We want to bid for a framework tender from the state railways. Their repair workshops need a six-axis robot arm with a laser welding head for coach panels and brackets, 200 a year. It must carry 16 kg, head included, with the load's centre 150 mm ahead of the tool flange and 120 mm off its axis, and reach 1,611 mm from the vertical axis to the wrist centre. Speeds are 156°/s on the three main axes, 330°/s on the next two and 615°/s on the last. With head, fibre and hoses fitted it should turn at least 165° each way about the vertical and bend the wrist 110° each way. The seams need ±0.1 mm repeatability.

It goes onto their existing floor plates: four M20 threads on a 330 mm square, and two 12 mm pins 456 mm apart. Plates and hoists allow 280 kg. The tool flange must be ISO 9409-1-50-7-M6, because they'll share other tools. Controller and laser are separate cabinets: 400 V servo outputs and 24 V for brakes on one side; a 2 kW, 1,070 nm fibre with a water-cooled QBH plug, plus argon, on the other. The halls run from 5 to 55 °C, with fume and spatter. The tender scores upkeep, so their own fitters must be able to change any motor and the head's wearing parts with hand tools.

Build cost should stay under €24,000 without the cabinets. We have the usual machine builder's shop: sheet metal, welding, small and large machining, grinding, painting, wiring and assembly. Foundries, forges, moulders, extruders, gear cutters, heat treaters and board assemblers are all within a day's drive.

## Design

**What the load asks of each axis**

1. I start with the arm stretched level. Estimated masses are 27 kg for the link, 41 kg for the forearm, centred near the elbow, and 12 kg for the wrist.
   - A2: 9.81 × (27×0.34 + 41×0.68 + 12×1.35 + 16×1.66) = 783 N m.
   - A3: 9.81 × (12×0.67 + 16×0.98) = 233 N m.
   - A4 and A5: the load lies √(308² + 120²) = 331 mm from the wrist centre, so 52 N m, and about 55 with the tilting hand's own weight.
   - A6: 16 × 9.81 × 0.12 = 19 N m.
   - A1 lifts nothing, but swings about 136 kg m².

**Keeping weight off the front**

2. The three wrist motors sit behind the elbow. Mounted at the wrist, their 10.7 kg would move forward by 0.96 m and add 100 N m to A2. That makes 883 of the 900 N m available, which leaves 2%.

3. The moving castings are aluminium A356. About 35 kg of the column is casting; in iron it would be 2.6 times as heavy and take the robot to about 300 kg, over the limit. The link is a hollow 146 × 88 section with 11 mm walls. Taken as a square-cornered box, at A2's 2,000 N m peak it sees about 2,000 N m / 169 cm³ = 12 MPa.

4. The base stands still, so it can be ductile iron. The A1 stop pin presses on its slot with an estimated 235 MPa, more than A356 bears.

**Drives with little lost motion**

5. A1 to A3 use cycloidal reducers with built-in main bearings. These bear the tipping loads, but makers usually allow up to one arcminute of lost motion, which can move the load, 1.92 m out, by 0.56 mm.
   - A1 and A2 share one motor and one reducer size, which serves the price: 9 N m × 125 × 0.8 = 900 N m on A2, and 890 on A1, whose ratio is 124.
   - A3: the motor could give 480 N m; the reducer limits it to about 410.
   - With the arm stretched level, about 1,600 of A1's peak 2,000 N m tips the A2 bearing, rated 2,940, and about 630 the elbow's, rated 1,660. With the arm folded, the elbow's takes more.

6. A4 and A5 each have a hollow strain wave unit of the same size, 80:1 and 63 N m. A6 has a smaller one, 50:1 and 25 N m. All three motors are alike: 0.9 kW and 1.4 N m.

7. Three nested steel shafts carry the wrist drives through the forearm. A6's motor is coupled straight to the inner one; belts drive the other two. In the fork, mitre gears and a belt in each cheek take A5 and A6 round the corner. The gears are bought as ground spiral pairs. Shims set their backlash. An eccentric roller tensions each belt in the fork; the two behind the elbow are tensioned by sliding their motors.

**Turning past a fixed stop**

8. A fixed dog with two buffers and a 24 mm pin blocks about 60° of the circle, which leaves only ±150°. The dog therefore hangs on a ring that trails by 36.5° each way, and A1 gets ±185°. The drive's peak presses the pin with 2,000 / 0.135 = 14.8 kN and bends its root with about 650 MPa, so it is quenched and tempered 42CrMo4. A full-speed blow bends it for good. It then comes out sideways after two M6 screws, once the drum's loose half is off.

**Cables, fibre and hoses**

9. The A1 motor stands on the axis, so no cable can pass there. Six motor and six resolver cables roll in a loop between the base's neck and a sheet-steel drum. Four of them end at the A1 and A2 motors; the other eight go on through the hollow link to the elbow. One 40-pole connector takes power and brakes; a resolver board in the connector box sends position over a data line.

10. Fibre and hoses run outside, so they can be changed without opening the arm. They slide in a sleeve on the forearm, and the wrist draws slack from a loop behind the elbow.

**A head that can be opened at the bench**

11. Two 30 mm lenses, f 100 and f 250, sit in one tube that lifts out whole. A cover glass in a drawer takes the spatter and comes out after two M4 screws. The nozzle cone screws 11 mm each way to follow the focus. Water cools the fibre plug first, then the body. Argon at 15 l/min leaves the 5 mm nozzle at 13 m/s.

**Making 200 a year**

- Base, column, link, arm, wrist housings, fork, connector box and belt covers: sand cast, then machined. Closed hollows need sand cores, and 200 a year does not pay for dies. Walls have draft, and most machined faces carry 3 mm of stock.
- Shafts, pulleys, bearing carriers and most of the head: turned from bar or tube, then milled or drilled. Seal tracks on the wrist's gear shafts are hardened and ground.
- Motor plate, head bracket and glass drawer: milled from plate or flat bar.
- Drum, bracket, loop shelf, connector plate, gaskets and shims: laser cut, and bent or rolled where needed.
- Bought: motors, reducers, mitre gears, belts, bearings, seals, buffers, connectors, lenses and the QBH receiver.

**Assembly and service**

1. Bolt down the base; fit stop pin, A1 reducer, rear drum half and connector box.
2. Lower on the column with its trailing ring. Add the A2 reducer, link, and the A1 and A2 motors with their input gears.
3. Fit the A3 reducer to the arm, the arm to the link, then the A3 motor.
4. Build the wrist forwards: housing, A4 reducer, fork flange, fork, tilting housing, A5 and A6 drives, belts, covers.
5. Nest the drive shafts on the bench, tension their belts, and slide the unit in from behind. Long cones lead the hexagons home.
6. Lay the harness, close drum and box, fill the oil, zero each axis at its gauge.
7. Fit the head and the dress pack.

Each A1 to A3 motor comes off after four screws, with the oil drained where needed. Its brake goes with it, so the arm must be propped before the A2 or A3 motor is loosened. Four M8 screws free the whole wrist drive; its brakes go with it too, so the head is propped first. Changing one of its belts or motors means drawing that unit out by hand, which I accept.

**Check against the brief**

- 16 kg: met for holding torque at catalogue ratings, with about 15% in hand on A2, A4 and A5 before the dress pack's weight. Motors are usually rated at 40 °C, so A2's torque at 55 °C must be had from the maker, and a stronger motor chosen if it falls short. Acceleration under full load is to be tested. Combined loads on the main bearings and tipping loads on the strain wave bearings are to be confirmed.
- Reach: met; 260 + 680 + 671 = 1,611 mm.
- Speeds: to be tested. A1 to A3 run their motors at up to 3,250 rpm, 8% over rated.
- ±165° about the vertical: missed with the dress pack on. The bare axis turns ±185°, but the pack's low loop meets the connector box below about −35°. Such a cell must tie the loop up or bar that sector. That is a stopgap for trials: before release the pack from the floor must roll in a guide chain, in a ring-shaped tray round the drum above the box that opens for the drum's loose half, and the column must hold the low loop, which is A2's slack, clear above the tray. With the link fully lowered the wrist motors would strike the tray, so A2 must stop sooner; how much sooner, and the loop's room, are to be worked out, and tray and loop holder add weight and cost.
- Wrist ±110°: missed with the head lengthwise. The axis gives ±130°, and a crosswise head clears the forearm all the way, but lengthwise the plug meets the forearm at about −105° and the fibre bends too tightly at least 20° sooner. Turning the plug aside with a folding mirror would mean a new, heavier head, so I ask the railways: may the deeper bends be welded with the head crosswise? If not, or if the fibre bends too tightly there too, that new head must come before release.
- ±0.1 mm: to be tested. Play in the A5 drive may cost 0.06 mm at the focus, and lost motion in A1 to A3 more where their torque reverses. If the test fails, those axes need reducers picked for less.
- 280 kg: met without the tray, at an estimated 242 kg. Tray, chain and loop holder have 38 kg left, and are still to be weighed.
- Floor plate and tool flange: the flange is met, with seven M6 and a 6 mm dowel hole on a 50 mm circle, a 31.5 H7 recess and a 63 h8 spigot. On the floor, four 22 mm holes on a 330 mm square suit M20, but the two 12 mm pin holes, 456 mm apart, have only the general ±0.8 mm. Before release one must become a slot, or both get a close position tolerance.
- 400 V, 24 V, QBH, water and argon: met as interfaces; the head at 2 kW is to be tested. I also ask the railways whether their controller can feed the resolver board 24 V and read its RS-422 line.
- 5 to 55 °C: to be tested. Tight seats for spinning bearings in aluminium are sized for 85 °C. Gaskets and seals keep fume and spatter out of the connector box and the gear rooms, but the cable drum has an open running gap, and I claim no IP number.
- Hand-tool service: to be tested. Screws free every motor and the head's wearing parts, but after a motor change the axis must be zeroed with the gauge's probe.
- €24,000: not costed; the parts must be priced before we bid. Shared drives, sand castings and catalogue parts serve it.

Other weak spots: the fibre bends to about 40 mm radius when A4 and A6 are wound up the same way, and to about 50 mm at the ends of A1, where makers usually ask for 100 mm or more. At 2 kW a fibre bent so tightly can break and burn its way out, so the controller stops the wrist short of any pose below the maker's radius. I measure these limits on the first robot, laser off, and set them before the laser is first switched on. The tray must keep that radius at A1; in trials without it, the controller limits A1 in the same way. The model below has no tray, raised loop or shorter A2 travel yet, and I won't release it until all three, the floor pin holes, the wrist limits and the question of the crosswise head are settled. The model also still has the present head, without the folding mirror. With the wrist bent, the head can meet the column when the elbow folds right in; those poses must be mapped and barred in the controller before release. The A5 buffers are meant to take one full-speed blow, then buffer and wrist need an overhaul; whether 85 J each is enough must be worked out. The main motor pilots need 0.02 mm position, to be proved on the first castings.

design.py (build123d, millimetres) builds the pieces and their assembly, and ends with product, the parts list, where each made piece names the folder of its shop programs. Its other words: bodies: what moves as one, the first standing still; joins: how the copies of a body hold; joints: a tree, each at 0 in the pose drawn; flexible: thin and springy; stops: copies that meet at the end of a range; couples: gears, screws, belts and cables; followers: pushed along until they touch; springs: their two ends; order: each copy with the way it comes from, and how far; show: about six seconds of the product at work; stands: false if it is held, hung or bolted down; mounted: what a wall, door or bench holds; pushed: stays until it is moved on; yearly: how many are made in a year; spec: the ratings, loads, sizes and flows of such a product; drives: what moves each axis; tools: tool points with their payload; harnesses: wires and cables with their ends, holds and runs, cut to length; tolerances: datums, sizes and fits that matter, by piece. Part 1 of 6:

FILE: design.py
"""Six-axis laser welding robot, 16 kg payload, 1611 reach. Each link is drawn with x forward, y to the robot's left and z up."""
import math
from bisect import bisect
from functools import cache
from itertools import accumulate
from types import SimpleNamespace as Sizes

from build123d import *


# ---------------------------------------------------------------- axes and pose
SHOULDER_X, SHOULDER_Z, LINK, FOREARM, DROP, HAND = 260, 675, 680, 670, 35, 158
POSE = dict(A1=25, A2=-96, A3=85, A4=0, A5=64, A6=0)
RANGE = dict(A1=(-185, 185), A2=(-155, 35), A3=(-130, 154), A4=(-350, 350), A5=(-130, 130), A6=(-350, 350))
MASTERING = dict(A1=30, A2=-90, A3=90, A4=0, A5=55, A6=0)  # where each gauge pin stands over its notch

# ---------------------------------------------------------------- shop standards
STOCK, DRAFT, EDGE = 3, 2, 0.5  # stock on castings, their draft in degrees, lead-in chamfer
PLAY, TIGHT, WIDE = 0.04, 0.01, 0.06  # clearance taken off a pilot; interference at a bearing ring; more room in a large milled seat
SLIP, GROWTH = 0.02, 0.00077  # play of a sliding fit; the share by which an aluminium seat outgrows a steel ring from 20 to 85 C
NOTCH = 1.5  # depth of the 90 degree mastering notches
PITCH = {3: 0.5, 4: 0.7, 5: 0.8, 6: 1, 8: 1.25, 10: 1.5, 12: 1.75}
CLEAR = {3: 3.4, 4: 4.5, 5: 5.5, 6: 6.6, 8: 9, 10: 11}
HEAD = {3: 5.5, 4: 7, 5: 8.5, 6: 10, 8: 13, 10: 16}  # ISO 4762
SINK = {3: 6, 4: 7.5, 5: 9.5, 6: 11, 8: 14.5, 10: 17.5}
WASHER = {8: (16, 8.4, 1.6), 10: (20, 10.5, 2)}  # ISO 7089, 300 HV: a 12.9 screw presses the casting under them with 215 MPa
X, Y, Z, ORIGIN = Vector(1, 0, 0), Vector(0, 1, 0), Vector(0, 0, 1), Vector(0, 0, 0)
UP, DOWN = (Align.CENTER, Align.CENTER, Align.MIN), (Align.CENTER, Align.CENTER, Align.MAX)


def sin(angle):
    return math.sin(math.radians(angle))


def cos(angle):
    return math.cos(math.radians(angle))


def polar(radius, angle, axis=Z):
    """A point round an axis: from x toward y about Z, from x toward z about Y, from y toward z about X."""
    u, v = (Y, Z) if abs(axis.X) > 0.5 else (X, Z) if abs(axis.Y) > 0.5 else (X, Y)
    return u * radius * cos(angle) + v * radius * sin(angle)


def circle_of(centre, axis, diameter, count, start=0):
    return [Vector(centre) + polar(diameter / 2, start + k * 360 / count, axis) for k in range(count)]


def shifted(points, way):
    return [Vector(p) + way for p in points]


def plane(point, out, along=None):
    return Plane(origin=point, z_dir=out, x_dir=along or (X if abs(out.X) < 1e-6 else Z.cross(out)))


def seat(point, out, along=None):
    """The place of a piece whose z points along out."""
    return plane(point, out, along).location


def seats(points, out):
    return [seat(p, out) for p in points]


# ---------------------------------------------------------------- machined features, shared with the programs
def feature(kind, out, points, d, depth=0, above=0, **more):
    return Sizes(kind=kind, out=out, points=[Vector(p) for p in (points if isinstance(points, list) else [points])], d=d, depth=depth, above=above, **more)


def drilled(out, points, d, depth):
    return feature("drill", out, points, d, depth)


def reamed(out, points, d, depth, through=False):
    return feature("ream", out, points, d, depth, pilot=depth + (0 if through else 2), through=through)


def tapped(out, points, d, depth, pilot=None, pitch=None):
    """A thread of that depth; pilot is the depth of its drilled hole, and equals depth in a through hole."""
    pitch = pitch or PITCH[d]
    return feature("tap", out, points, d, depth, pitch=pitch, pilot=pilot or depth + 3 * pitch, through=pilot == depth)


def bored(out, points, d, depth, core=0, lead=EDGE):
    """A seat with a lead-in, from its mouth; core is what is open before."""
    return feature("bore", out, points, d, depth, core=core, lead=lead)


def faced(out, points, d, above, core=0):
    """A round floor at the points, cleared to the height above."""
    return feature("face", out, points, d, 0, above, core=core)


def spigot(out, point, d, width, above):
    """A round register that stands on a floor of that width."""
    return feature("spigot", out, point, d, 0, above, width=width)


def pocket(out, points, along, length, width, radius, above):
    """An oblong floor at the points, cleared to the height above."""
    return feature("pocket", out, points, 2 * radius, 0, above, along=along, length=length, width=width)


def notch(out, point, along, length):
    """A V-groove with conical ends."""
    return feature("notch", out, point, 2 * NOTCH, NOTCH, along=along, length=length)


def machine(*features):
    """Cuts the features into the part that is being built."""
    for f in features:
        with BuildPart(mode=Mode.PRIVATE) as cutter:
            if f.kind in ("pocket", "spigot", "face"):
                with BuildSketch():
                    if f.kind == "spigot":
                        Circle(f.d / 2 + f.width)
                        Circle(f.d / 2, mode=Mode.SUBTRACT)
                    elif f.kind == "face":
                        Circle(f.d / 2)
                    elif f.d < f.width:
                        RectangleRounded(f.length, f.width, f.d / 2)
                    else:
                        SlotOverall(f.length, f.width)
                extrude(amount=f.above)
            elif f.kind == "notch":
                with Locations(*{(side * f.length / 2, 0, 0) for side in (-1, 1)}):
                    Cone(0, f.d, 2 * f.depth)
                if f.length:
                    extrude(outline([(0, -f.depth), (f.d, f.depth), (-f.d, f.depth)], Plane.YZ), f.length / 2, both=True)
            else:
                Cylinder(f.d / 2, f.depth, align=DOWN)
            if f.kind in ("tap", "ream") and not f.through:
                Cylinder((f.d - (f.pitch if f.kind == "tap" else 0.2)) / 2, f.pilot, align=DOWN)
            if f.kind == "bore" and f.lead:
                Cone(f.d / 2, f.d / 2 + f.lead, f.lead, align=DOWN)
        with Locations(*[seat(p, f.out, getattr(f, "along", None)) for p in f.points]):
            add(cutter.part, mode=Mode.SUBTRACT)


# ---------------------------------------------------------------- sketches
def outline(points, on=Plane.XY):
    """A polygon through (u, v), or (u, v, radius) where the corner is rounded."""
    with BuildSketch(on, mode=Mode.PRIVATE) as sketch:
        ordered = points if sum(a[0] * b[1] - b[0] * a[1] for a, b in zip(points, points[1:] + points[:1])) > 0 else points[::-1]
        Polygon(*[p[:2] for p in ordered], align=None)
        for u, v, radius in (p for p in points if len(p) > 2):
            fillet(sketch.vertices().sort_by_distance((u, v, 0))[0], radius)
    return sketch.sketch


def spin(points, centre=ORIGIN, axis=Z, mode=Mode.ADD):
    """Revolves the half section (radius, height) about the axis through centre."""
    radial = plane(centre, axis).x_dir
    revolve(outline(points, Plane(origin=centre, x_dir=radial, z_dir=radial.cross(axis))), Axis(centre, axis), mode=mode)


def boss(point, out, diameter, depth):
    """A drafted round boss whose machined face will lie at the point."""
    with Locations(seat(Vector(point) + out * STOCK, out)):
        Cone(diameter / 2 + (depth + STOCK) * sin(DRAFT), diameter / 2, depth + STOCK, align=DOWN)


def pad(point, out, along, length, width, depth, mode=Mode.ADD):
    """A drafted oblong pad whose machined face will lie at the point."""
    with BuildSketch(plane(Vector(point) - out * depth, out, along), mode=Mode.PRIVATE) as foot:
        RectangleRounded(length + 4, width + 4, 6)
    extrude(foot.sketch, depth + STOCK, taper=DRAFT, mode=mode)


def stepped(*steps, end, inside=False, edge=EDGE):
    """A turned line (radius, z) from steps (diameter, z where it begins), with its proud corners chamfered."""
    way, line = (-1 if inside else 1), []
    for k, (d, start) in enumerate(steps):
        stop = steps[k + 1][1] if k + 1 < len(steps) else end
        drops = [way * (d - steps[j][0]) / 2 if 0 <= j < len(steps) else edge for j in (k - 1, k + 1)]
        a, b = [max(0, min(edge, drop)) if d and stop - start > 2 * edge else 0 for drop in drops]
        line += [(d / 2 - way * a, start), (d / 2, start + a), (d / 2, stop - b), (d / 2 - way * b, stop)]
    return [p for k, p in enumerate(line) if not k or math.dist(p, line[k - 1]) > 1e-6]


def pointed(line, lead):
    """A turned line that begins with a long cone, so that it finds its socket unseen."""
    radius, start = line[1][0], line[0][1]
    return [(radius - lead, start), (radius, start + 2 * lead), *line[2:]]


def threaded(d, pitch, start, end, run_out):
    """The line of an inside thread at its major diameter, and of the bore that it runs out in."""
    return [(d / 2, start), (d / 2, end), ((d - pitch) / 2, end), ((d - pitch) / 2, run_out)]


def turned(outside, inside=None):
    """The two lines of a turned piece, both with z rising."""
    return Sizes(outside=outside, inside=inside or [(0, outside[0][1]), (0, outside[-1][1])])


def turn(shape):
    spin(shape.outside + shape.inside[::-1])


# ---------------------------------------------------------------- lofted skins
def section(x, y0, y1, z0, z1, n, mid, slope, spans):
    """The outline across X at x: y0 to y1 wide at height mid, z0 to z1 high; n is 2 for an ellipse and 6 for nearly square."""
    y, half, edges = (y0 + y1) / 2, (y1 - y0) / 2, []
    for high in (z1 - mid, z0 - mid):
        lean = min(slope * abs(high), 0.6 * half)
        turns = [k * math.pi / 400 for k in range(401)]
        rise = [abs(math.sin(t)) ** (2 / n) if 0 < k < 400 else 0 for k, t in enumerate(turns)]
        fine = [(x, y + (half - lean * r) * math.copysign(abs(math.cos(t)) ** (2 / n), math.cos(t)), mid + high * r) for t, r in zip(turns, rise)]
        run = [0, *accumulate(math.dist(a, b) for a, b in zip(fine, fine[1:]))]
        spots = [(bisect(run, run[-1] * k / spans) - 1, run[-1] * k / spans) for k in range(1, spans)]
        points = [Vector(fine[0]), *(Vector(fine[i]) + (Vector(fine[i + 1]) - Vector(fine[i])) * ((s - run[i]) / (run[i + 1] - run[i])) for i, s in spots), Vector(fine[-1])]
        ways = [Vector(0, -lean, way * high).normalized() * (run[-1] / spans) for way in (1, -1)]
        edges.append(Edge.make_spline(points, ways, parameters=list(range(spans + 1)), scale=False))
    return Wire(edges)


def barrel_end(row, depth):
    """Rows that close an end as a barrel about Z."""
    x, y0, y1, z0, z1, n, mid = row
    y, shares = (y0 + y1) / 2, [(f, 1 - (1 - f) ** 4 * 1.3) for f in (0.12, 0.2, 0.3, 0.4, 0.5, 0.6, 0.7, 0.8, 0.87, 0.93, 0.97, 0.99, 1)]
    return [(x + depth * (1 - math.sqrt(1 - f * f)), y + (y0 - y) * f, y + (y1 - y) * f, mid + (z0 - mid) * g, mid + (z1 - mid) * g, n, mid) for f, g in shares]


def even(rows):
    """Rows at even steps, on curves that pass through the given ones without overshoot."""
    steps = [math.hypot(b[0] - a[0], max(abs(v - u) for u, v in zip(a[1:5], b[1:5]))) for a, b in zip(rows, rows[1:])]
    rates = [[(v - u) / h for u, v in zip(a, b)] for a, b, h in zip(rows, rows[1:], steps)]
    slopes = [rates[0], *([2 * p * q / (p + q) if p * q > 0 else 0 for p, q in zip(a, b)] for a, b in zip(rates, rates[1:])), rates[-1]]
    out, count = [], min(max(round(sum(steps) / 20), 16), 40)
    for i in range(count):
        s, k = i * sum(steps) / (count - 1), 0
        while k < len(steps) - 1 and s > steps[k]:
            s, k = s - steps[k], k + 1
        t, h = s / steps[k], steps[k]
        out.append([(1 + 2 * t) * (1 - t) ** 2 * a + t * (1 - t) ** 2 * h * p + t * t * (3 - 2 * t) * b + t * t * (t - 1) * h * q for a, b, p, q in zip(rows[k], rows[k + 1], slopes[k], slopes[k + 1])])
    return out


def skin(rows, on, mid=0, start=0, end=0, spans=12):
    """A smooth solid through rows (x, y0, y1, z0, z1, n) of that plane, drafted from the parting at height mid; start and end close it as barrels of that radius."""
    rows = [(*r, mid) for r in rows]
    rows = even((barrel_end(rows[0], start) if start else rows[:1]) + rows[1:-1] + (barrel_end(rows[-1], -end)[::-1] if end else rows[-1:]))
    near = [(rows[max(k - 1, 0)], rows[min(k + 1, len(rows) - 1)]) for k in range(len(rows))]
    steep = [min(math.hypot(1, max(abs(b[1] - a[1]), abs(b[2] - a[2])) / (b[0] - a[0])), 4) for a, b in near]
    return Solid.make_loft([on * section(*r, sin(1.5) * s, spans) for r, s in zip(rows, steep)])


# ---------------------------------------------------------------- bought units, to catalogue sizes
BIG_REDUCER = Sizes(flange=244, thick=25, circle=222, count=12, screw=10, body=196, depth=35, top=50, face=56, output=170, out_circle=140, out_count=12, out_screw=10, out_depth=18, shaft=40, length=140, rings=(200, 112))
ELBOW_REDUCER = Sizes(flange=159, thick=18, circle=146, count=16, screw=6, body=128, depth=26, top=34, face=40, output=110, out_circle=86, out_count=12, out_screw=8, out_depth=16, shaft=28, length=135, rings=(131, 64))
WAVE_25 = Sizes(flange=115, thick=9, circle=102, count=12, screw=4, body=90, depth=27.5, top=18, face=21, output=76, out_circle=57, out_count=12, out_screw=4, out_depth=6, shaft=35, bore=29, end=33.5, hub=42, in_circle=35.5, rings=())
WAVE_20 = Sizes(flange=95, thick=8, circle=84, count=12, screw=3, body=74, depth=25.5, top=16, face=19, output=62, out_circle=46, out_count=8, out_screw=4, out_depth=6, shaft=26, bore=21, end=31.5, hub=34, in_circle=27.5, rings=())
BIG_MOTOR = Sizes(flange=142, thick=14, body=126, length=225, spigot=110, circle=165, screw=10, shaft=24, centre=8, rotor=78, sockets=(26, 21), angled=False)
ELBOW_MOTOR = Sizes(flange=116, thick=12, body=102, length=200, spigot=95, circle=130, screw=8, shaft=19, centre=6, rotor=62, sockets=(26, 21), angled=True)
WRIST_MOTOR = Sizes(flange=86, thick=10, body=80, length=190, spigot=70, circle=100, screw=6, shaft=14, rotor=42, sockets=(21, 21), angled=True)
INPUT_DEPTH, OUTPUT_GRIP = 4.5, 10.5  # the strain wave reducers' input threads, and what their output screws clamp
MOTOR_SHAFT, MOTOR_SPIGOT, PINION_GAP, PINION_WEB, CENTRE_DEPTH = 40, 3, 5, 21, 17
BEARINGS = {"6000": (10, 26, 8), "6001": (12, 28, 8), "6204": (20, 47, 14), "6700": (10, 15, 4), "6804": (20, 32, 7), "6805": (25, 37, 7), "6807": (35, 47, 7), "6810": (50, 65, 7), "6900": (10, 22, 6)}
BIG_SEAL, ELBOW_SEAL, CORD = (40, 62, 7), (28, 40, 7), 2  # DIN 3760 seals and the O-rings' cord
CROSS_SEAL, PINION_SEAL, STUB_SEAL, HAND_SEAL = (12, 22, 7), (20, 28, 6), (10, 14, 3), (20, 47, 7)  # one on each shaft that leaves a gear room of the wrist
SEAL_GRIP = 0.1  # oversize of the seal whose seat turns
BONDED_SEALS = {6: (11, 6.7, 1), 8: (14, 8.7, 1)}  # under the screws of the input gears, whose bores stand in the oil
WAVE_WASHERS = {"6000": Sizes(outer=25.6, bore=21.4, t=0.3, high=1.4, newtons=40), "6804": Sizes(outer=31.6, bore=26.4, t=0.4, high=1.6, newtons=50)}  # at their working height
LOOP_CLAMP = Sizes(bore=44, span=51, width=62, height=56, length=30, screw=60)
CLAMP = Sizes(bore=28.5, span=40, width=54, height=42, length=30, screw=45)
CONDUIT_CLAMP = Sizes(bore=34.5, span=46, width=60, height=48, length=30, screw=50)
SMALL_CLAMP = Sizes(bore=20, span=30, width=44, height=32, length=24, screw=35)
CLAMP_GRIP = 10  # thread of a clamp's screws below its foot
EARTH_SPOT = 1.5  # depth of the bare face under an earth terminal
# End stops: a horn has a polyurethane buffer on each flank, whose middle lies lead degrees round the circle r. Squeezed by 60%, it gives 40 MPa and has taken 10 J/cm3.
# Stretched, loaded and at top speed A2 brings 480 J to a buffer that its lug backs for 550, and A3 140 J to one for 180. Of the 560 J of A1 the buffer takes 140, and the stop pin the rest by bending.
A1_STOP, A2_STOP, A3_STOP = Sizes(r=138.5, lead=20, d=30, h=25), Sizes(r=148, lead=18, d=40, h=50), Sizes(r=100, lead=18, d=30, h=25)
BUFFER_STUD, BUFFER_STUD_L, OVERRUN = 8, 10, 1  # a buffer meets its stop this many degrees beyond the range
PLUG, PLUG_PITCH, GLAND, GLAND_PITCH, GLAND_L = 10, 1, 50, 1.5, 36  # DIN 908 plugs; split conduit fittings, whose hole passes a motor's plug beside the other cables
SWIVEL_L, SWIVEL_BORE = 46, 33  # at A3 the conduit turns in its fitting, and the loose cables, which fill 46% of it, twist all the way from the shoulder to the arm
GAUGE, GAUGE_REACH, GAUGE_SPOT = 8, 8, 17.5  # a gauge cartridge's thread, the way from its seat to the next link, and its spot face
GROMMET_D, GROMMET_BORE, GROMMET_L, GROMMET_LIP, GROMMET_SQUEEZE = 60, 31, 8, 2, 2.6


def warm_seat(name):
    """The seat of a bearing in aluminium: tight up to 85 C, and fitted at 120 C without force."""
    return round(BEARINGS[name][1] * (1 - GROWTH) * 200) / 200


def sliding_seat(name):
    """The seat of an outer ring that slides in with its shaft, wet with a retaining compound of medium strength."""
    return BEARINGS[name][1] + SLIP


def floating_seat(name):
    """The seat of an outer ring that stays free to slide."""
    return BEARINGS[name][1] + SLIP / 2


def journal(name):
    return BEARINGS[name][0] + TIGHT


def buffer_seat(stop, side):
    """A buffer's place on the flank of a horn that lies on x and turns about z."""
    along = polar(side, side * stop.lead + 90)
    return seat(polar(stop.r, side * stop.lead) - along * stop.h / 2, along, polar(1, side * stop.lead))


def buffer_places(stop, at):
    return [at * buffer_seat(stop, side) for side in (-1, 1)]


def buffer_holes(stop, at):
    return [tapped(Plane(p).z_dir, p.position, BUFFER_STUD, BUFFER_STUD_L + 2, BUFFER_STUD_L + 4) for p in buffer_places(stop, at)]


def flank_point(stop, side, outward, ahead):
    return tuple((buffer_seat(stop, side) * Pos(outward, 0, ahead)).position)[:2]


def stop_lug(stop, at, side, back):
    """The section of the lug that a buffer meets when its horn lies on the x of that place; it ends back degrees further round."""
    inner, outer = -stop.d / 2 - 10, stop.d / 2 + 2
    corners = [flank_point(stop, side, r, stop.h) for r in (inner, outer)] + [tuple(polar(stop.r + r, side * back))[:2] for r in (outer, inner)]
    return outline([(*p, 4) for p in corners], Plane(at))


def case_ring(unit, centre, axis):
    return circle_of(centre, axis, unit.circle, unit.count, 180 / unit.count)


def output_ring(unit, centre, axis):
    return circle_of(centre, axis, unit.out_circle, unit.out_count, 0 if unit.rings else 180 / unit.out_count)


def input_ring(unit, centre, axis):
    return circle_of(centre, axis, unit.in_circle, 6)


def motor_ring(motor, centre, axis):
    return circle_of(centre, axis, motor.circle, 4, 45)


def clamp_holes(clamp, place):
    """The two screw holes under a clamp; the cable runs along the x of its place."""
    return [(place * Pos(0, side * clamp.span / 2, 0)).position for side in (-1, 1)]


def clamp_pad(clamp, place, depth, mode=Mode.ADD):
    pad(place.position, Plane(place).z_dir, Plane(place).x_dir, clamp.length, clamp.width, depth, mode)


def clamp_seat(clamp, place, above=STOCK + 1, room=6, pilot=None):
    on = Plane(place)
    return [pocket(on.z_dir, on.origin, on.x_dir, clamp.length + room, clamp.width + room, 7, above), tapped(on.z_dir, clamp_holes(clamp, place), 6, CLAMP_GRIP + 2.5, pilot)]


def earth_seat(out, point):
    return [faced(out, point, 30, STOCK + 1), tapped(out, point, 5, 9)]


def gauge_seat(out, point, above, wall):
    return [faced(out, point, GAUGE_SPOT, above), tapped(out, point, GAUGE, wall, wall)]


def plug_port(out, points, passage, above=STOCK + 1):
    return [faced(out, points, 18, above), tapped(out, points, PLUG, 10, passage, PLUG_PITCH)]


# ---------------------------------------------------------------- base
FOOT, FOOT_RIM, FOOT_H, FLOOR_BOLTS, BASE_WALL = 510, 16, 38, 330, 10
NECK_R, NECK_TOP_R, BASE_TOP = 133, 126, 340
SUMP_Z = BASE_TOP - BIG_REDUCER.depth - 12
DRUM_D, DRUM_T, DRUM_Z, DRUM_TOP, COLLAR_TOP = 430, 1.52, 45, 385, 62
COLLAR_D, DRUM_SCREW_Z, DRUM_SCREWS = 426.8, 54, [22.5 + 45 * k for k in range(8)]
DRUM_TURN = -37.5  # the drum's halves are turned so that the loose one bares both loop clamps
LOOP_R, LOOP_START, LOOP_END = 179, 240, 240
STOP_PIN_D, STOP_PIN_H, STOP_PIN_ROOM = 24, 71, 44  # the pin is elastic to 17 kN, where the drive's peak gives 15, and bends at 29
STOP_SHANK, STOP_SHANK_L, STOP_BOSS_R, STOP_WALL = 25.4, 130, 70, 20  # its square shank is screwed into an open slot behind the drum's loose half, so a bent pin comes out sideways
A1_PIN, STOP_SCREWS = Vector(0, -135, 301), [-Z * 65, -Z * 115]  # top of the shank, 66 below the buffers, and the screws from there
STOP_SLOT = A1_PIN + Y * STOP_SHANK / 2
SHELF = Sizes(inner=152, outer=208, half=45, t=4.76, ramp=28, slope=30)  # the upper leg of the cable loop glides on it, where the loop's bend never comes
SHELF_PLACE, SHELF_HOLES = Rot(0, 0, 192) * Pos(0, 0, BASE_TOP), [polar(170, side * 3.5 - 12) for side in (-1, 1)]  # on the rib
BASE_CLAMP = seat(polar(LOOP_R, LOOP_START) + Z * (COLLAR_TOP + 2), Z, polar(1, LOOP_START + 90))
BOX_FRONT, BOX_MID = 186, 240
BOX_SCREWS = [Vector(-BOX_FRONT, 0, BOX_MID + k * 60) for k in (-1, 0, 1)]
BOX_DOWELS = [Vector(-BOX_FRONT, 0, BOX_MID + side * 30) for side in (-1, 1)]  # the box carries the notch of A1
DRAIN_ANGLE, DRAIN_D, DRAIN_L, DRAIN_THREAD, DRAIN_PITCH = 218, 18, 104, 14, 1.5  # a pipe leads the oil of A1 out through the drum, behind the box
DRAIN_OUT = polar(1, DRAIN_ANGLE)
A1_DRAIN = DRAIN_OUT * (NECK_TOP_R + 1.2) + Z * (SUMP_Z + 6.5)
FLOOR_SINK = (34, 25)  # the heads of the ISO 4762 floor bolts lie in pockets of the sloping rim
FLOOR_SEAT = DRUM_Z - FLOOR_SINK[1]
FLOOR_HOLES = [Vector(a * FLOOR_BOLTS / 2, b * FLOOR_BOLTS / 2, FLOOR_SEAT) for a in (-1, 1) for b in (-1, 1)]
BASE_SOLE = {"sole": [faced(-Z, ORIGIN, FOOT + 8, STOCK, core=400)]}
BASE_BELOW = {
    "floor bolt holes": [drilled(-Z, shifted(FLOOR_HOLES, -Z * FLOOR_SEAT), 22, FOOT_H)],  # for M20
    "locating pin holes": [reamed(-Z, [(side * 228, 0, 0) for side in (-1, 1)], 12, 18)],
}
BASE_ABOVE = {
    "reducer seat": [faced(Z, Z * BASE_TOP, 312, STOCK + 1, core=180), bored(Z, Z * BASE_TOP, BIG_REDUCER.body + WIDE, BIG_REDUCER.depth + 2, core=182, lead=1), tapped(Z, case_ring(BIG_REDUCER, Z * BASE_TOP, Z), 10, 23)],
    "stop pin room": [faced(Z, A1_PIN, STOP_PIN_ROOM, BASE_TOP + STOCK - A1_PIN.Z)],
    "shelf seat": [pocket(Z, (16 - BOX_FRONT, 0, BASE_TOP), X, 56, 56, 10, STOCK + 1), tapped(Z, [(SHELF_PLACE * Pos(p)).position for p in SHELF_HOLES], 5, 13)],
    "bolt seats": [faced(Z, FLOOR_HOLES[1:3], *FLOOR_SINK)],
    "clamp seat": clamp_seat(LOOP_CLAMP, BASE_CLAMP),
}
BASE_RIM = {"drum register": [spigot(Z, Z * DRUM_Z, COLLAR_D, 14, COLLAR_TOP - DRUM_Z + 1)], "bolt seats": [faced(Z, FLOOR_HOLES[::3], *FLOOR_SINK)],
            "weep slots": [pocket(Z, [(0, side * 216, FOOT_H) for side in (-1, 1)], Y, 48, 10, 5, COLLAR_TOP - FOOT_H + 1)]}  # they drain the trough of the cable loop under the drum's edge
BASE_REAR = {"box seat": [pocket(-X, BOX_SCREWS[1] + Z * 10, Z, 210, 70, 10, 14), tapped(-X, BOX_SCREWS, 8, 14), reamed(-X, BOX_DOWELS, 6, 9)]}
BASE_RIGHT = {"stop pin slot": [pocket(-Y, STOP_SLOT - Z * STOP_SHANK_L / 2, Z, STOP_SHANK_L + 22, STOP_SHANK + 2 * WIDE, 10, STOP_SHANK + 4), tapped(-Y, shifted(STOP_SCREWS, STOP_SLOT), 6, 13.5, 15.5)]}
BASE_ROUND = [tapped(polar(1, a + DRUM_TURN), polar(COLLAR_D / 2, a + DRUM_TURN) + Z * DRUM_SCREW_Z, 6, 15, 20) for a in DRUM_SCREWS]
BASE_DRAINS = [tapped(DRAIN_OUT, A1_DRAIN, DRAIN_THREAD, 15, 42, DRAIN_PITCH)]


@cache
def base_core():
    with BuildPart() as core:
        spin([(0, -40), (210, -40), (213, -STOCK), (211, FOOT_H - BASE_WALL, 8), (NECK_R - BASE_WALL, FOOT_H - BASE_WALL, 15), (NECK_TOP_R - BASE_WALL + 1, SUMP_Z - BASE_WALL, 15), (0, SUMP_Z - BASE_WALL)])
        back, low = STOP_SLOT.Y + STOP_WALL, A1_PIN.Z - STOP_SHANK_L
        extrude(outline([(back, SUMP_Z), (back, low), (-NECK_R, low - 60), (-NECK_R, SUMP_Z)], Plane.YZ), NECK_R, both=True, mode=Mode.SUBTRACT)
    return core.part


@cache
def base_casting():
    top, collar, bore, floor = BASE_TOP + STOCK, COLLAR_D / 2 + STOCK, BIG_REDUCER.body / 2 - STOCK, SUMP_Z
    with BuildPart() as base:
        spin([(0, -STOCK), (FOOT / 2 + 0.5, -STOCK), (FOOT / 2, FOOT_RIM, 14), (collar + 1, DRUM_Z + 1), (collar, COLLAR_TOP), (collar - 15, COLLAR_TOP, 3), (collar - 16, FOOT_H + 1, 5),
              (NECK_R, FOOT_H + 1, 12), (NECK_TOP_R, top), (0, top)])
        with BuildSketch(plane(Vector(-BOX_FRONT - STOCK + 36, 0, top), -Z)):  # rib for the connector box
            RectangleRounded(72, 40, 4)
        extrude(amount=top - 30, taper=-1)
        spin([(0, 30), (STOP_BOSS_R + 5, 30), (STOP_BOSS_R, A1_PIN.Z + STOCK, 3), (0, A1_PIN.Z + STOCK)], Y * (A1_PIN.Y - STOP_SHANK / 2 + STOP_BOSS_R))  # boss for the stop pin
        clamp_pad(LOOP_CLAMP, BASE_CLAMP, 30)
        add(base_core(), mode=Mode.SUBTRACT)
        spin([(0, floor), (bore - 2, floor, 4), (bore, top + 1), (0, top + 1)], mode=Mode.SUBTRACT)  # oil sump
    return base.part


def cuts(*setups):
    return [f for setup in setups for features in setup.values() for f in features]


def make_base():
    with BuildPart() as base:
        add(base_casting())
        split(bisect_by=Plane.XY, keep=Keep.TOP)
        machine(*cuts(BASE_BELOW, BASE_ABOVE, BASE_REAR, BASE_RIGHT, BASE_RIM), *BASE_ROUND, *BASE_DRAINS)
    return base.part


# ---------------------------------------------------------------- rotating column
A1_FACE = BASE_TOP + BIG_REDUCER.face
TABLE_R, SKIRT_Z, TABLE_UNDER, TABLE_RIM, TABLE_TOP = 240, 388, 412, 426, 436
A1_MOTOR_Z, WELL, PILOT, COLUMN_WALL = 442, 204, 4, 15
RING_FOOT, RING_SEAT, RING_BORE, RING_OD, RING_T, RING_TRAVEL = 382, 398.5, 244, 292, 15.88, 36.5  # trailing stop
RING_TEETH, RING_TOOTH, SPIGOT_BORE = (60, 180, 300), 6, 216  # the ring's teeth, twice that many degrees wide, run in gaps of its spigot
RING_GAP = RING_TRAVEL + RING_TOOTH
SHOULDER = Vector(SHOULDER_X, 0, SHOULDER_Z)  # on the reducer's seat
BARREL_R, BARREL_END, A2_MOTOR_Y, CHAMBER_END, COLUMN_PARTING = 134, 148, 140, 110, 8
A2_LUG_H, ARM_GAUGE_R = 46, 150
PEDESTAL_PLANE = Plane(origin=ORIGIN, x_dir=Z, z_dir=Y)
PEDESTAL = [(418, -150, 205, -112, 140, 3.2), (455, -122, 222, -92, 134, 3.6), (500, -72, 258, -62, 130, 4), (560, -4, 312, -34, 128, 4.5), (640, 66, 350, -20, 126, 4.5), (720, 128, 340, -14, 124, 4.5), (785, 196, 300, -12, 120, 4.5)]
A2_GAUGE = SHOULDER + Vector(0, STOCK, ARM_GAUGE_R)
A1_GAUGE_R, A1_GAUGE_ANGLE = 232, 130
A1_GAUGE = polar(A1_GAUGE_R, A1_GAUGE_ANGLE) + Z * (SKIRT_Z + 6)
A1_FILLER, FILLER_WAY_Z = polar(93, 255) + Z * (TABLE_TOP - 1), A1_FACE + 15  # a cored way leads from it to the top of the reducer, between two carrier screws
A2_PLUGS = [SHOULDER + Vector(0, A2_MOTOR_Y, side * 92) for side in (-1, 1)]
KEEPER_SCREWS = circle_of(Z * RING_FOOT, Z, RING_BORE - 12, 3)  # their washers carry the ring
RISER_ANGLE, RISER_R, BRACKET_Z = 208, 176, 438  # where the harness comes up through the turntable
BRACKET_PLACE = Rot(0, 0, RISER_ANGLE) * Pos(RISER_R, 0, BRACKET_Z)
BRACKET_PAD = (BRACKET_PLACE * Pos(37, 0, 0)).position
RISER = BRACKET_PLACE.position - Z * GROMMET_LIP  # the bracket holds the grommet down
COLUMN_EARTH = polar(186, 186) + Z * (TABLE_RIM + 6)
BRACKET_HOLES = [Vector(40, side * 38, 0) for side in (-1, 1)]
COLUMN_CLAMP = seat(polar(LOOP_R, LOOP_END) + Z * (TABLE_UNDER - 8), -Z, polar(1, LOOP_END + 90))
# Three DIN 580 M12 eye bolts, 340 kg each, lift the robot with A2 at -155 and A3 at 154, where its weight lies between them; they are taken out for work
LIFT_POINTS, LIFT_THREAD, LIFT_DEPTH = [polar(200, a) + Z * (TABLE_RIM + 1) for a in (60, 165, 285)], 12, 23
PINION_WAY = 48  # bored with the reducer's pilot; the motor's pilot is then zeroed on it, so that the input gear runs true
COLUMN_BELOW = {
    "A1 seat": [faced(-Z, Z * RING_FOOT, 256, STOCK, core=200), faced(-Z, Z * (A1_FACE - PILOT), BIG_REDUCER.body + 6, STOCK, core=156), bored(-Z, Z * (A1_FACE - PILOT), BIG_REDUCER.output, PILOT),
                bored(-Z, Z * A1_FACE, PINION_WAY, 32, lead=0)],
    "stop ring seat": [spigot(-Z, Z * RING_SEAT, RING_BORE, 33, RING_SEAT - RING_FOOT), tapped(-Z, KEEPER_SCREWS, 6, 13)],
    "stop faces": [pocket(-Z, polar(RING_BORE / 2, a) - polar(6.5 * side, a + 90) + Z * RING_SEAT, polar(1, a), 42, 13, 6.5, RING_SEAT - RING_FOOT) for tooth in RING_TEETH for side in (-1, 1) for a in [tooth + side * RING_GAP]],
    "clamp seat": clamp_seat(LOOP_CLAMP, COLUMN_CLAMP, 18, 12),
}
COLUMN_ABOVE = {
    "motor seat": [pocket(Z, Z * A1_MOTOR_Z, X, 164, 164, 10, STOCK), bored(Z, Z * A1_MOTOR_Z, BIG_MOTOR.spigot, 6), bored(Z, Z * (A1_MOTOR_Z - 6), BIG_SEAL[1], 9), tapped(Z, motor_ring(BIG_MOTOR, Z * A1_MOTOR_Z, Z), 10, 24)],
    "carrier screws": [faced(Z, output_ring(BIG_REDUCER, Z * (A1_FACE + 30), Z), WASHER[10][0] + 1, 16), drilled(Z, output_ring(BIG_REDUCER, Z * (A1_FACE + 30), Z), CLEAR[10], 30)],
    "bracket seat": [pocket(Z, BRACKET_PAD, polar(1, RISER_ANGLE), 46, 116, 10, STOCK + 1), tapped(Z, [(BRACKET_PLACE * Pos(p)).position for p in BRACKET_HOLES], 6, 15)],
    "riser hole": [faced(Z, RISER, GROMMET_D + 20, STOCK + 3), faced(Z, RISER - Z * 30, GROMMET_D, 30)],
    "earth seat": earth_seat(Z, COLUMN_EARTH),
    "gauge seat": [pocket(Z, A1_GAUGE + polar(5, A1_GAUGE_ANGLE), polar(1, A1_GAUGE_ANGLE), 30, 20, 10, TABLE_RIM + STOCK - A1_GAUGE.Z), tapped(Z, A1_GAUGE, GAUGE, 6, 6)],
    "oil filler": plug_port(Z, A1_FILLER, A1_FILLER.Z - FILLER_WAY_Z),
    "lifting points": [faced(Z, LIFT_POINTS, 32, STOCK + 2), tapped(Z, LIFT_POINTS, LIFT_THREAD, LIFT_DEPTH, LIFT_DEPTH)],
}
COLUMN_RIGHT = {
    "reducer seat": [faced(-Y, SHOULDER, BIG_REDUCER.flange + 4, STOCK + 1, core=180), bored(-Y, SHOULDER, BIG_REDUCER.body, BIG_REDUCER.depth + 2, core=182, lead=1), tapped(-Y, case_ring(BIG_REDUCER, SHOULDER, Y), 10, 23)],
    "pinion way": [bored(-Y, SHOULDER + Y * CHAMBER_END, PINION_WAY, BARREL_END - CHAMBER_END + 1, lead=0)],
}
COLUMN_LEFT = {
    "motor seat": [faced(Y, SHOULDER + Y * A2_MOTOR_Y, 212, BARREL_END - A2_MOTOR_Y + 1), bored(Y, SHOULDER + Y * A2_MOTOR_Y, BIG_MOTOR.spigot, 6), bored(Y, SHOULDER + Y * (A2_MOTOR_Y - 6), BIG_SEAL[1], 9),
                   tapped(Y, motor_ring(BIG_MOTOR, SHOULDER + Y * A2_MOTOR_Y, Y), 10, 23.5, 26)],
    "weep groove": [pocket(Y, SHOULDER + Vector(0, A2_MOTOR_Y - 5, -64), Z, 32, 7, 3.5, 5)],  # drains the dry side of the seal
    "oil ports": [tapped(Y, A2_PLUGS, PLUG, 10, 32, PLUG_PITCH)],
    "gauge seat": gauge_seat(Y, A2_GAUGE, 10, 2 * STOCK),
}


@cache
def column_lugs():
    """The stops of A2."""
    with BuildPart() as lugs:
        for side, limit in zip((-1, 1), RANGE["A2"]):
            section = stop_lug(A2_STOP, seat(SHOULDER + Y * COLUMN_PARTING, Y, polar(1, -limit - side * OVERRUN, Y)), side, 46)
            extrude(section, 62, dir=Y, taper=DRAFT)
            extrude(section, COLUMN_PARTING + A2_LUG_H, dir=-Y, taper=1)
        spin([(0, STOCK), (BIG_REDUCER.flange / 2 + 3, STOCK), (BIG_REDUCER.flange / 2 + 5, 50), (0, 50)], SHOULDER, -Y, Mode.SUBTRACT)
        split(bisect_by=Plane.YZ.offset(WELL / 2 - STOCK), keep=Keep.TOP)  # room for the tools in the motor's well
    return lugs.part


@cache
def column_form():
    """The column's outside, as the pattern has it."""
    with BuildPart() as column:
        spin([(0, RING_FOOT - 6), (160, RING_FOOT - 6), (161, SKIRT_Z), (TABLE_R, SKIRT_Z, 3), (TABLE_R, TABLE_RIM, 14), (110, TABLE_TOP), (0, TABLE_TOP)])
        add(skin(PEDESTAL, PEDESTAL_PLANE, COLUMN_PARTING))
        spin([(0, STOCK), (176, STOCK), (235, 130), (0, 130)], SHOULDER, -Y, Mode.SUBTRACT)  # room for the reducer and the link's horn
        spin([(0, -STOCK), (BARREL_R + 1.5, -STOCK), (BARREL_R + 2, COLUMN_PARTING), (BARREL_R - 3, BARREL_END, 16), (0, BARREL_END)], SHOULDER, Y)
        add(column_lugs())
        spin([(0, -STOCK), (19.5, -STOCK), (20, COLUMN_PARTING), (19.8, 12, 2), (0, 12)], A2_GAUGE - Vector(0, STOCK, 4), Y)
        pad(BRACKET_PAD, Z, polar(1, RISER_ANGLE), 28, 96, 22)
        boss(RISER, Z, GROMMET_D + 14, 12)
        boss(COLUMN_EARTH, Z, 26, 8)
    return column.part


@cache
def column_cores():
    """Underside with the pedestal's hollow, motor well and oil chamber, each with its print."""
    with BuildPart() as underside:
        w, ring, sole, foot, hub = COLUMN_WALL, RING_BORE / 2 + 2, RING_SEAT - 2, RING_FOOT - 2, A1_FACE - PILOT - 2
        add(skin([(z - 10 * (k == 0), x0 + 1.4 * w, x1 - 1.2 * w, y0 + 1.1 * w, y1 - w, n + 0.5 * (k < 2)) for k, (z, x0, x1, y0, y1, n) in enumerate(PEDESTAL[:-2])], PEDESTAL_PLANE, COLUMN_PARTING))
        split(bisect_by=Plane.YZ.offset(WELL / 2 + w), keep=Keep.TOP)
        spin([(0, -150), (BARREL_R + 1, -150), (BARREL_R + 1, -w), (188, -w), (254, 130), (0, 130)], SHOULDER, -Y, Mode.SUBTRACT)
        spin([(0, 400), (132, 400), (131, TABLE_TOP, 10), (0, TABLE_TOP)], mode=Mode.SUBTRACT)
        spin([(0, 340), (TABLE_R - 4, 345), (TABLE_R - 4, SKIRT_Z), (DRUM_D / 2 + 4, SKIRT_Z), (DRUM_D / 2 + 3, TABLE_UNDER, 4), (152, TABLE_UNDER, 4), (151, sole), (ring, sole), (ring, foot), (SPIGOT_BORE / 2, foot), (SPIGOT_BORE / 2, hub), (82, hub), (81, A1_FACE - 2), (21, A1_FACE - 2, 3), (20, TABLE_TOP - 4), (0, TABLE_TOP - 4)])
        for tooth in RING_TEETH:
            radial = polar(1, tooth - RING_GAP + 1.5)
            revolve(outline([(105, foot - 2), (ring + 2, foot - 2), (ring + 2, RING_SEAT + 2.5), (105, RING_SEAT + 2.5)], Plane(origin=ORIGIN, x_dir=radial, z_dir=radial.cross(Z))), Axis.Z, 2 * RING_GAP - 3)
        spin([(0, SKIRT_Z), (14, SKIRT_Z), (15, TABLE_UNDER + 1), (0, TABLE_UNDER + 1)], polar(A1_GAUGE_R, A1_GAUGE_ANGLE), mode=Mode.SUBTRACT)
        clamp_pad(LOOP_CLAMP, COLUMN_CLAMP, 12, Mode.SUBTRACT)
        with Locations(*LIFT_POINTS):
            Cone(14, 18, LIFT_DEPTH, align=DOWN, mode=Mode.SUBTRACT)
        filler = A1_FILLER - Z * A1_FILLER.Z
        spin([(0, 0), (7, 0), (7, filler.length + 9, 4), (0, filler.length + 9)], Z * FILLER_WAY_Z, filler.normalized())
    with BuildPart() as well:
        with BuildSketch(Plane.XY.offset(TABLE_TOP + 1)):
            RectangleRounded(WELL, WELL, 45)
        extrude(amount=255, taper=-DRAFT)
        pad(Z * (A1_MOTOR_Z - 1), Z, X, BIG_MOTOR.flange + 10, BIG_MOTOR.flange + 10, 5, Mode.SUBTRACT)
        add(column_lugs(), mode=Mode.SUBTRACT)
        spin([(0, TABLE_TOP - 4), (28, TABLE_TOP - 4), (28, A1_MOTOR_Z - 4), (52, A1_MOTOR_Z - 4), (52, A1_MOTOR_Z + 4), (60, A1_MOTOR_Z + 4), (61, A1_FACE + 33, 3), (73, A1_FACE + 33, 3), (74, A1_MOTOR_Z + 8), (0, A1_MOTOR_Z + 8)])
    with BuildPart() as chamber:
        bore = BIG_REDUCER.body / 2 - STOCK
        spin([(0, -70), (bore - 3, -70), (bore, -STOCK), (bore, 40), (BARREL_R - 15, 48, 8), (BARREL_R - 17, CHAMBER_END, 10), (0, CHAMBER_END)], SHOULDER, Y)
    return underside.part, well.part, chamber.part


@cache
def column_casting():
    with BuildPart() as column:
        add(column_form())
        add(column_cores(), mode=Mode.SUBTRACT)
    return column.part


def make_column():
    with BuildPart() as column:
        add(column_casting())
        machine(*cuts(COLUMN_BELOW, COLUMN_ABOVE, COLUMN_RIGHT, COLUMN_LEFT))
    return column.part


# ---------------------------------------------------------------- link arm, from the A2 axis up
ELBOW_SEAT_Y = -62
LINK_PLANE, LINK_PARTING, LINK_WALL = Plane(origin=ORIGIN, x_dir=Z, z_dir=-Y), 132, 11
SHOULDER_HUB = Sizes(z=0, r=106, unit=BIG_REDUCER, face=-BIG_REDUCER.face, wall=20, cap_y=-160, mouth=162, cap=188, stop=A2_STOP, toward=Z, horn_y=A2_GAUGE.Y - GAUGE_REACH, rib_y=-90)
ELBOW_HUB = Sizes(z=LINK, r=84, unit=ELBOW_REDUCER, face=ELBOW_SEAT_Y - ELBOW_REDUCER.face, wall=16, cap_y=-188, mouth=104, cap=130, stop=A3_STOP, toward=-Z, horn_y=ELBOW_SEAT_Y + STOCK - GAUGE_REACH, rib_y=-128)
HUBS, CAP_T = (SHOULDER_HUB, ELBOW_HUB), 5
LINK_ROWS = [(-SHOULDER_HUB.r, -106, 106, 57, 157, 5), (50, -102, 102, 58, 159, 5), (130, -87, 87, 63, 163, 5.5), (220, -77, 77, 72, 168, 6), (400, -73, 73, 90, 178, 6), (540, -73, 73, 103, 183, 6), (625, -80, 80, 105, 185, 5), (LINK + ELBOW_HUB.r, -84, 84, 105, 185, 5)]
LINK_EARTH = Vector(0, SHOULDER_HUB.face - SHOULDER_HUB.wall - STOCK + EARTH_SPOT, -14)  # a key reaches it through the cap's hole
LINK_CLAMP = seat((0, -174, 225), -Y, polar(1, 120, Y))


def cap_ring(hub, centre, axis):
    return circle_of(centre, axis, hub.cap - 12, 6)


def horn_place(hub):
    return seat((0, hub.horn_y - hub.stop.d / 2, hub.z), Y, hub.toward)


def horn_cuts(hub):
    """Top, flanks and mastering notch of a stop horn."""
    top, d = Vector(0, hub.horn_y, hub.z), hub.stop.d
    flanks = [pocket(Y, (p * Pos(0, 0, 7)).position - Y * (d / 2 + 1), Plane(p).x_dir, d + 26, 14, 7, d + 1) for p in buffer_places(hub.stop, horn_place(hub))]
    return [pocket(Y, top + hub.toward * (hub.stop.r + ARM_GAUGE_R) / 2, Z, ARM_GAUGE_R - hub.stop.r + d + 16, 72, 10, STOCK + 1), *flanks, notch(Y, top + hub.toward * ARM_GAUGE_R, Z, 8)]


LINK_INSIDE = {f"{name} seat": [faced(Y, (0, h.face + PILOT, h.z), h.unit.output + 28, STOCK + 1), bored(Y, (0, h.face + PILOT, h.z), h.unit.output + WIDE, PILOT),
                                drilled(Y, output_ring(h.unit, (0, h.face, h.z), Y), CLEAR[h.unit.out_screw], h.wall + STOCK), *horn_cuts(h)]
               for name, h in zip(("A2", "A3"), HUBS)}
LINK_OUTSIDE = {f"{name} cap seat": [faced(-Y, (0, h.cap_y, h.z), h.cap + 12, STOCK + 1, core=h.mouth - 12), bored(-Y, (0, h.cap_y, h.z), h.mouth, 24, core=h.mouth - 12), tapped(-Y, cap_ring(h, (0, h.cap_y, h.z), Y), 5, 13),
                                     faced(-Y, output_ring(h.unit, (0, h.face - h.wall, h.z), Y), WASHER[h.unit.out_screw][0] + 1, STOCK + 1)]
                for name, h in zip(("A2", "A3"), HUBS)} | {
    "earth seat": earth_seat(-Y, LINK_EARTH), "clamp seat": clamp_seat(CLAMP, LINK_CLAMP, pilot=20), "gate": [pocket(-Y, (0, 22 - LINK_PARTING, -SHOULDER_HUB.r - 12.5), X, 76, 30, 10, 44)]}
LINK_DRILLING = [hole for h in HUBS for hole in buffer_holes(h.stop, horn_place(h))]


@cache
def link_form():
    with BuildPart() as link:
        add(skin(LINK_ROWS, LINK_PLANE, LINK_PARTING, SHOULDER_HUB.r, ELBOW_HUB.r))
        for h in HUBS:
            boss((0, h.face + PILOT, h.z), Y, h.unit.output + 18, 30)
            boss((0, h.cap_y, h.z), -Y, h.cap + 2, 22)
            corners = [(*flank_point(h.stop, side, side * end * (h.stop.d / 2 + 1), STOCK), 3) for side in (-1, 1) for end in (1, -1)]
            extrude(outline(corners, plane(Vector(0, h.horn_y + STOCK, h.z), -Y, h.toward)), h.horn_y - h.rib_y, taper=-1)
        boss((0, ELBOW_HUB.horn_y, LINK - ARM_GAUGE_R), Y, 14, 42)  # for the notch of A3
        pad((0, -A2_LUG_H - 7, A2_STOP.r), Y, X, 100, 48, 24)  # with the rib behind it, it spreads the horn's load
        clamp_pad(CLAMP, LINK_CLAMP, 12)
    return link.part


@cache
def link_core():
    """The cable way from hub to hub, with a print through each cap's mouth."""
    w = LINK_WALL
    rows = [(x + (w if k == 0 else -w if k == len(LINK_ROWS) - 1 else 0), y0 + w, y1 - w, z0 + w, z1 - w, n) for k, (x, y0, y1, z0, z1, n) in enumerate(LINK_ROWS)]
    with BuildPart() as core:
        add(skin(rows, LINK_PLANE, LINK_PARTING, SHOULDER_HUB.r - w, ELBOW_HUB.r - w))
        for h in HUBS:
            with Locations(seat((0, h.face - h.wall - STOCK, h.z), Y), seat((0, h.cap_y + 20, h.z), -Y)):
                Cone(h.r + 2, h.r + 22, 30, align=UP, mode=Mode.SUBTRACT)
            with Locations(seat(Vector(0, h.rib_y, h.z) + h.toward * h.stop.r, Y)):
                Box(2 * h.r, h.stop.d + 4, 40, align=UP, mode=Mode.SUBTRACT)
            with Locations(seat((0, h.cap_y + 22, h.z), -Y)):
                Cone(h.mouth / 2 - STOCK, h.mouth / 2 - STOCK - 3, 75, align=UP)
        with Locations(*[(side * 75, -LINK_PARTING, A2_STOP.r) for side in (-1, 1)]):  # the rib goes on up both walls, and feeds the horn
            Box(44, A2_STOP.d + 4, 100, mode=Mode.SUBTRACT)
    return core.part


def make_link_arm():
    with BuildPart() as link:
        add(link_form())
        add(link_core(), mode=Mode.SUBTRACT)
        machine(*cuts(LINK_INSIDE, LINK_OUTSIDE), *LINK_DRILLING)
    return link.part


# ---------------------------------------------------------------- arm housing, along the A4 axis
SIDE_PLANE = Plane(origin=ORIGIN, x_dir=X, z_dir=-Y)  # rows: x, bottom, top, left, right
ELBOW, ELBOW_R, A3_MOTOR_Y, A3_LUG_H = Z * DROP, 87, 72, 35
ELBOW_SEAT, A3_FLOOR_Y = ELBOW + Y * ELBOW_SEAT_Y, -30
TAIL, NOSE, NOSE_D, NOSE_BORE, NOSE_CIRCLE, ARM_WALL = -180, 340, 158, 116, 142, 8
ARM_ROWS = [(TAIL - 6, -143, 143, -61, 61, 6), (-150, -141, 141, -60, 60, 5.5), (-80, -122, 122, -59, 59, 4.5), (0, -100, 104, -58, 58, 3.5), (85, -80, 86, -59, 59, 2.8), (175, -67, 69, -62, 62, 2.2), (260, -64, 64, -64, 64, 2), (NOSE - 12, -65, 65, -65, 65, 2)]
A3_GAUGE = ELBOW_SEAT + Vector(0, STOCK, -ARM_GAUGE_R)
A3_PLUG, A3_DRAIN = ELBOW + Vector(0, A3_FLOOR_Y - 5, ELBOW_R - 1), Vector(0, A3_FLOOR_Y - 5, -88)
BULKHEAD = -137  # face of the web that stiffens the tail; the drive shafts pass it freely

BELT_PORTS, PORT, PORT_PITCH = [Vector(-164, -58, side * 74) for side in (-1, 1)], 20, 1.5  # through each a belt's free strand is seen and gauged
PLATE_SCREWS = [Vector(TAIL, a * 51, b * 46) for a in (-1, 1) for b in (-1, 1)]
PLATE_DOWELS = [Vector(TAIL, side * 52, side * 32) for side in (-1, 1)]
ELBOW_CLAMP = seat((128, 0, 82), Z, polar(1, 130))
GUIDE_SEAT, GUIDE_FEET = 77, (316, 368)  # the guide sleeve lies on a flat along arm and wrist housing, with a screw in each
TAIL_CLAMP = seat((-120, 61, 66), Y, polar(1, 215, Y))
ARM_EARTH = ELBOW + Z * (ELBOW_R - EARTH_SPOT)
ARM_RIGHT = {
    "reducer seat": [faced(-Y, ELBOW_SEAT, ELBOW_REDUCER.flange + 4, STOCK + 1, core=112), bored(-Y, ELBOW_SEAT, ELBOW_REDUCER.body, ELBOW_REDUCER.depth + 2, core=112, lead=1), faced(-Y, ELBOW + Y * A3_FLOOR_Y, ELBOW_REDUCER.body - 4, 4),
                     bored(-Y, ELBOW + Y * A3_FLOOR_Y, ELBOW_SEAL[1], ELBOW_SEAL[2])],
    "pinion way": [bored(-Y, ELBOW + Y * A3_FLOOR_Y, 33, A3_MOTOR_Y + STOCK + 1 - A3_FLOOR_Y, lead=0)],  # through both walls: the motor's pilot is zeroed on it
    "belt ports": [faced(-Y, BELT_PORTS, 30, STOCK + 1), tapped(-Y, BELT_PORTS, PORT, 14, 14, PORT_PITCH)],
}
ARM_DRILLING = [tapped(-Y, case_ring(ELBOW_REDUCER, ELBOW_SEAT, Y), 6, 14, 16)]
ARM_LEFT = {"motor seat": [faced(Y, ELBOW + Y * A3_MOTOR_Y, 180, STOCK + 1), bored(Y, ELBOW + Y * A3_MOTOR_Y, ELBOW_MOTOR.spigot, 5), faced(Y, ELBOW + Y * (A3_MOTOR_Y - 26), 60, 21),
                           tapped(Y, motor_ring(ELBOW_MOTOR, ELBOW + Y * A3_MOTOR_Y, Y), 8, 15)], "clamp seat": clamp_seat(SMALL_CLAMP, TAIL_CLAMP), "gauge seat": gauge_seat(Y, A3_GAUGE, STOCK + 1, 2 * STOCK)}
ARM_REAR = {
    "plate face": [pocket(-X, X * TAIL, Z, 360, 140, 12, 6), tapped(-X, PLATE_SCREWS, 8, 15), reamed(-X, PLATE_DOWELS, 6, 10)],
    "shaft way": [faced(-X, X * (BULKHEAD + 16), 59, STOCK + 17)],
}
ARM_FRONT = {"wrist seat": [faced(X, X * NOSE, NOSE_D + 8, STOCK + 4, core=100), bored(X, X * NOSE, NOSE_BORE, 6, core=100), tapped(X, circle_of(X * NOSE, X, NOSE_CIRCLE, 8, 22.5), 6, 14, 16)]}
ARM_ABOVE = {"clamp seat": [faced(Z, ELBOW_CLAMP.position, 72, 20)] + clamp_seat(LOOP_CLAMP, ELBOW_CLAMP)[1:], "oil port": plug_port(Z, A3_PLUG, 28), "earth seat": earth_seat(Z, ARM_EARTH),
             "guide seat": [pocket(Z, (NOSE - 16, 0, GUIDE_SEAT), X, 56, 48, 7, STOCK + 1), tapped(Z, (GUIDE_FEET[0], 0, GUIDE_SEAT), 6, 14)]}
ARM_BELOW = {"oil drain": plug_port(-Z, A3_DRAIN, 66, 12)}


@cache
def arm_form():
    with BuildPart() as arm:
        add(skin(ARM_ROWS, SIDE_PLANE, spans=24))
        spin([(0, ELBOW_SEAT_Y - STOCK), (ELBOW_R - 1, ELBOW_SEAT_Y - STOCK), (ELBOW_R + 1, 0), (ELBOW_R - 2, A3_MOTOR_Y + STOCK, 8), (0, A3_MOTOR_Y + STOCK)], ELBOW, Y)
        spin([(0, NOSE - 50), (60, NOSE - 50), (NOSE_D / 2, NOSE - 20, 10), (NOSE_D / 2, NOSE + 6), (0, NOSE + 6)], ORIGIN, X)
        extrude(outline([(TAIL - 2, -100), (TAIL - 5, 0), (TAIL - 2, 100), (NOSE + 2, 100), (NOSE + 5, 0), (NOSE + 2, -100)]), 200, both=True, mode=Mode.INTERSECT)
        for side, limit in zip((-1, 1), RANGE["A3"]):  # one lug stops both ways
            extrude(stop_lug(A3_STOP, seat(ELBOW, -Y, polar(1, limit + 180 + side * OVERRUN, Y)), side, 42), A3_LUG_H - ELBOW_SEAT_Y, taper=1)
        spin([(0, STOCK), (ELBOW_REDUCER.flange / 2 + 3, STOCK), (ELBOW_REDUCER.flange / 2 + 4.5, 40), (0, 40)], ELBOW_SEAT, -Y, Mode.SUBTRACT)
        extrude(outline([(-26, -48), (26, -48), (12, 13, 11), (-12, 13, 11)], plane(A3_GAUGE - Y * 2 * STOCK, Y)), 3 * STOCK, taper=-DRAFT)  # the gauge's ear, and its root
        pad(A3_GAUGE + Vector(0, -STOCK, 36), -Y, X, 32, 20, 26)
        boss(ELBOW_CLAMP.position, Z, 68, 20)
        pad((GUIDE_FEET[0] + 2, 0, GUIDE_SEAT), Z, X, 24, 20, 18)
        clamp_pad(SMALL_CLAMP, TAIL_CLAMP, 10)
        bore = ELBOW_REDUCER.body / 2 - STOCK
        spin([(0, ELBOW_SEAT_Y - 8), (bore, ELBOW_SEAT_Y - 8), (bore - 2, A3_FLOOR_Y - STOCK, 4), (0, A3_FLOOR_Y - STOCK)], ELBOW, Y, Mode.SUBTRACT)
    return arm.part
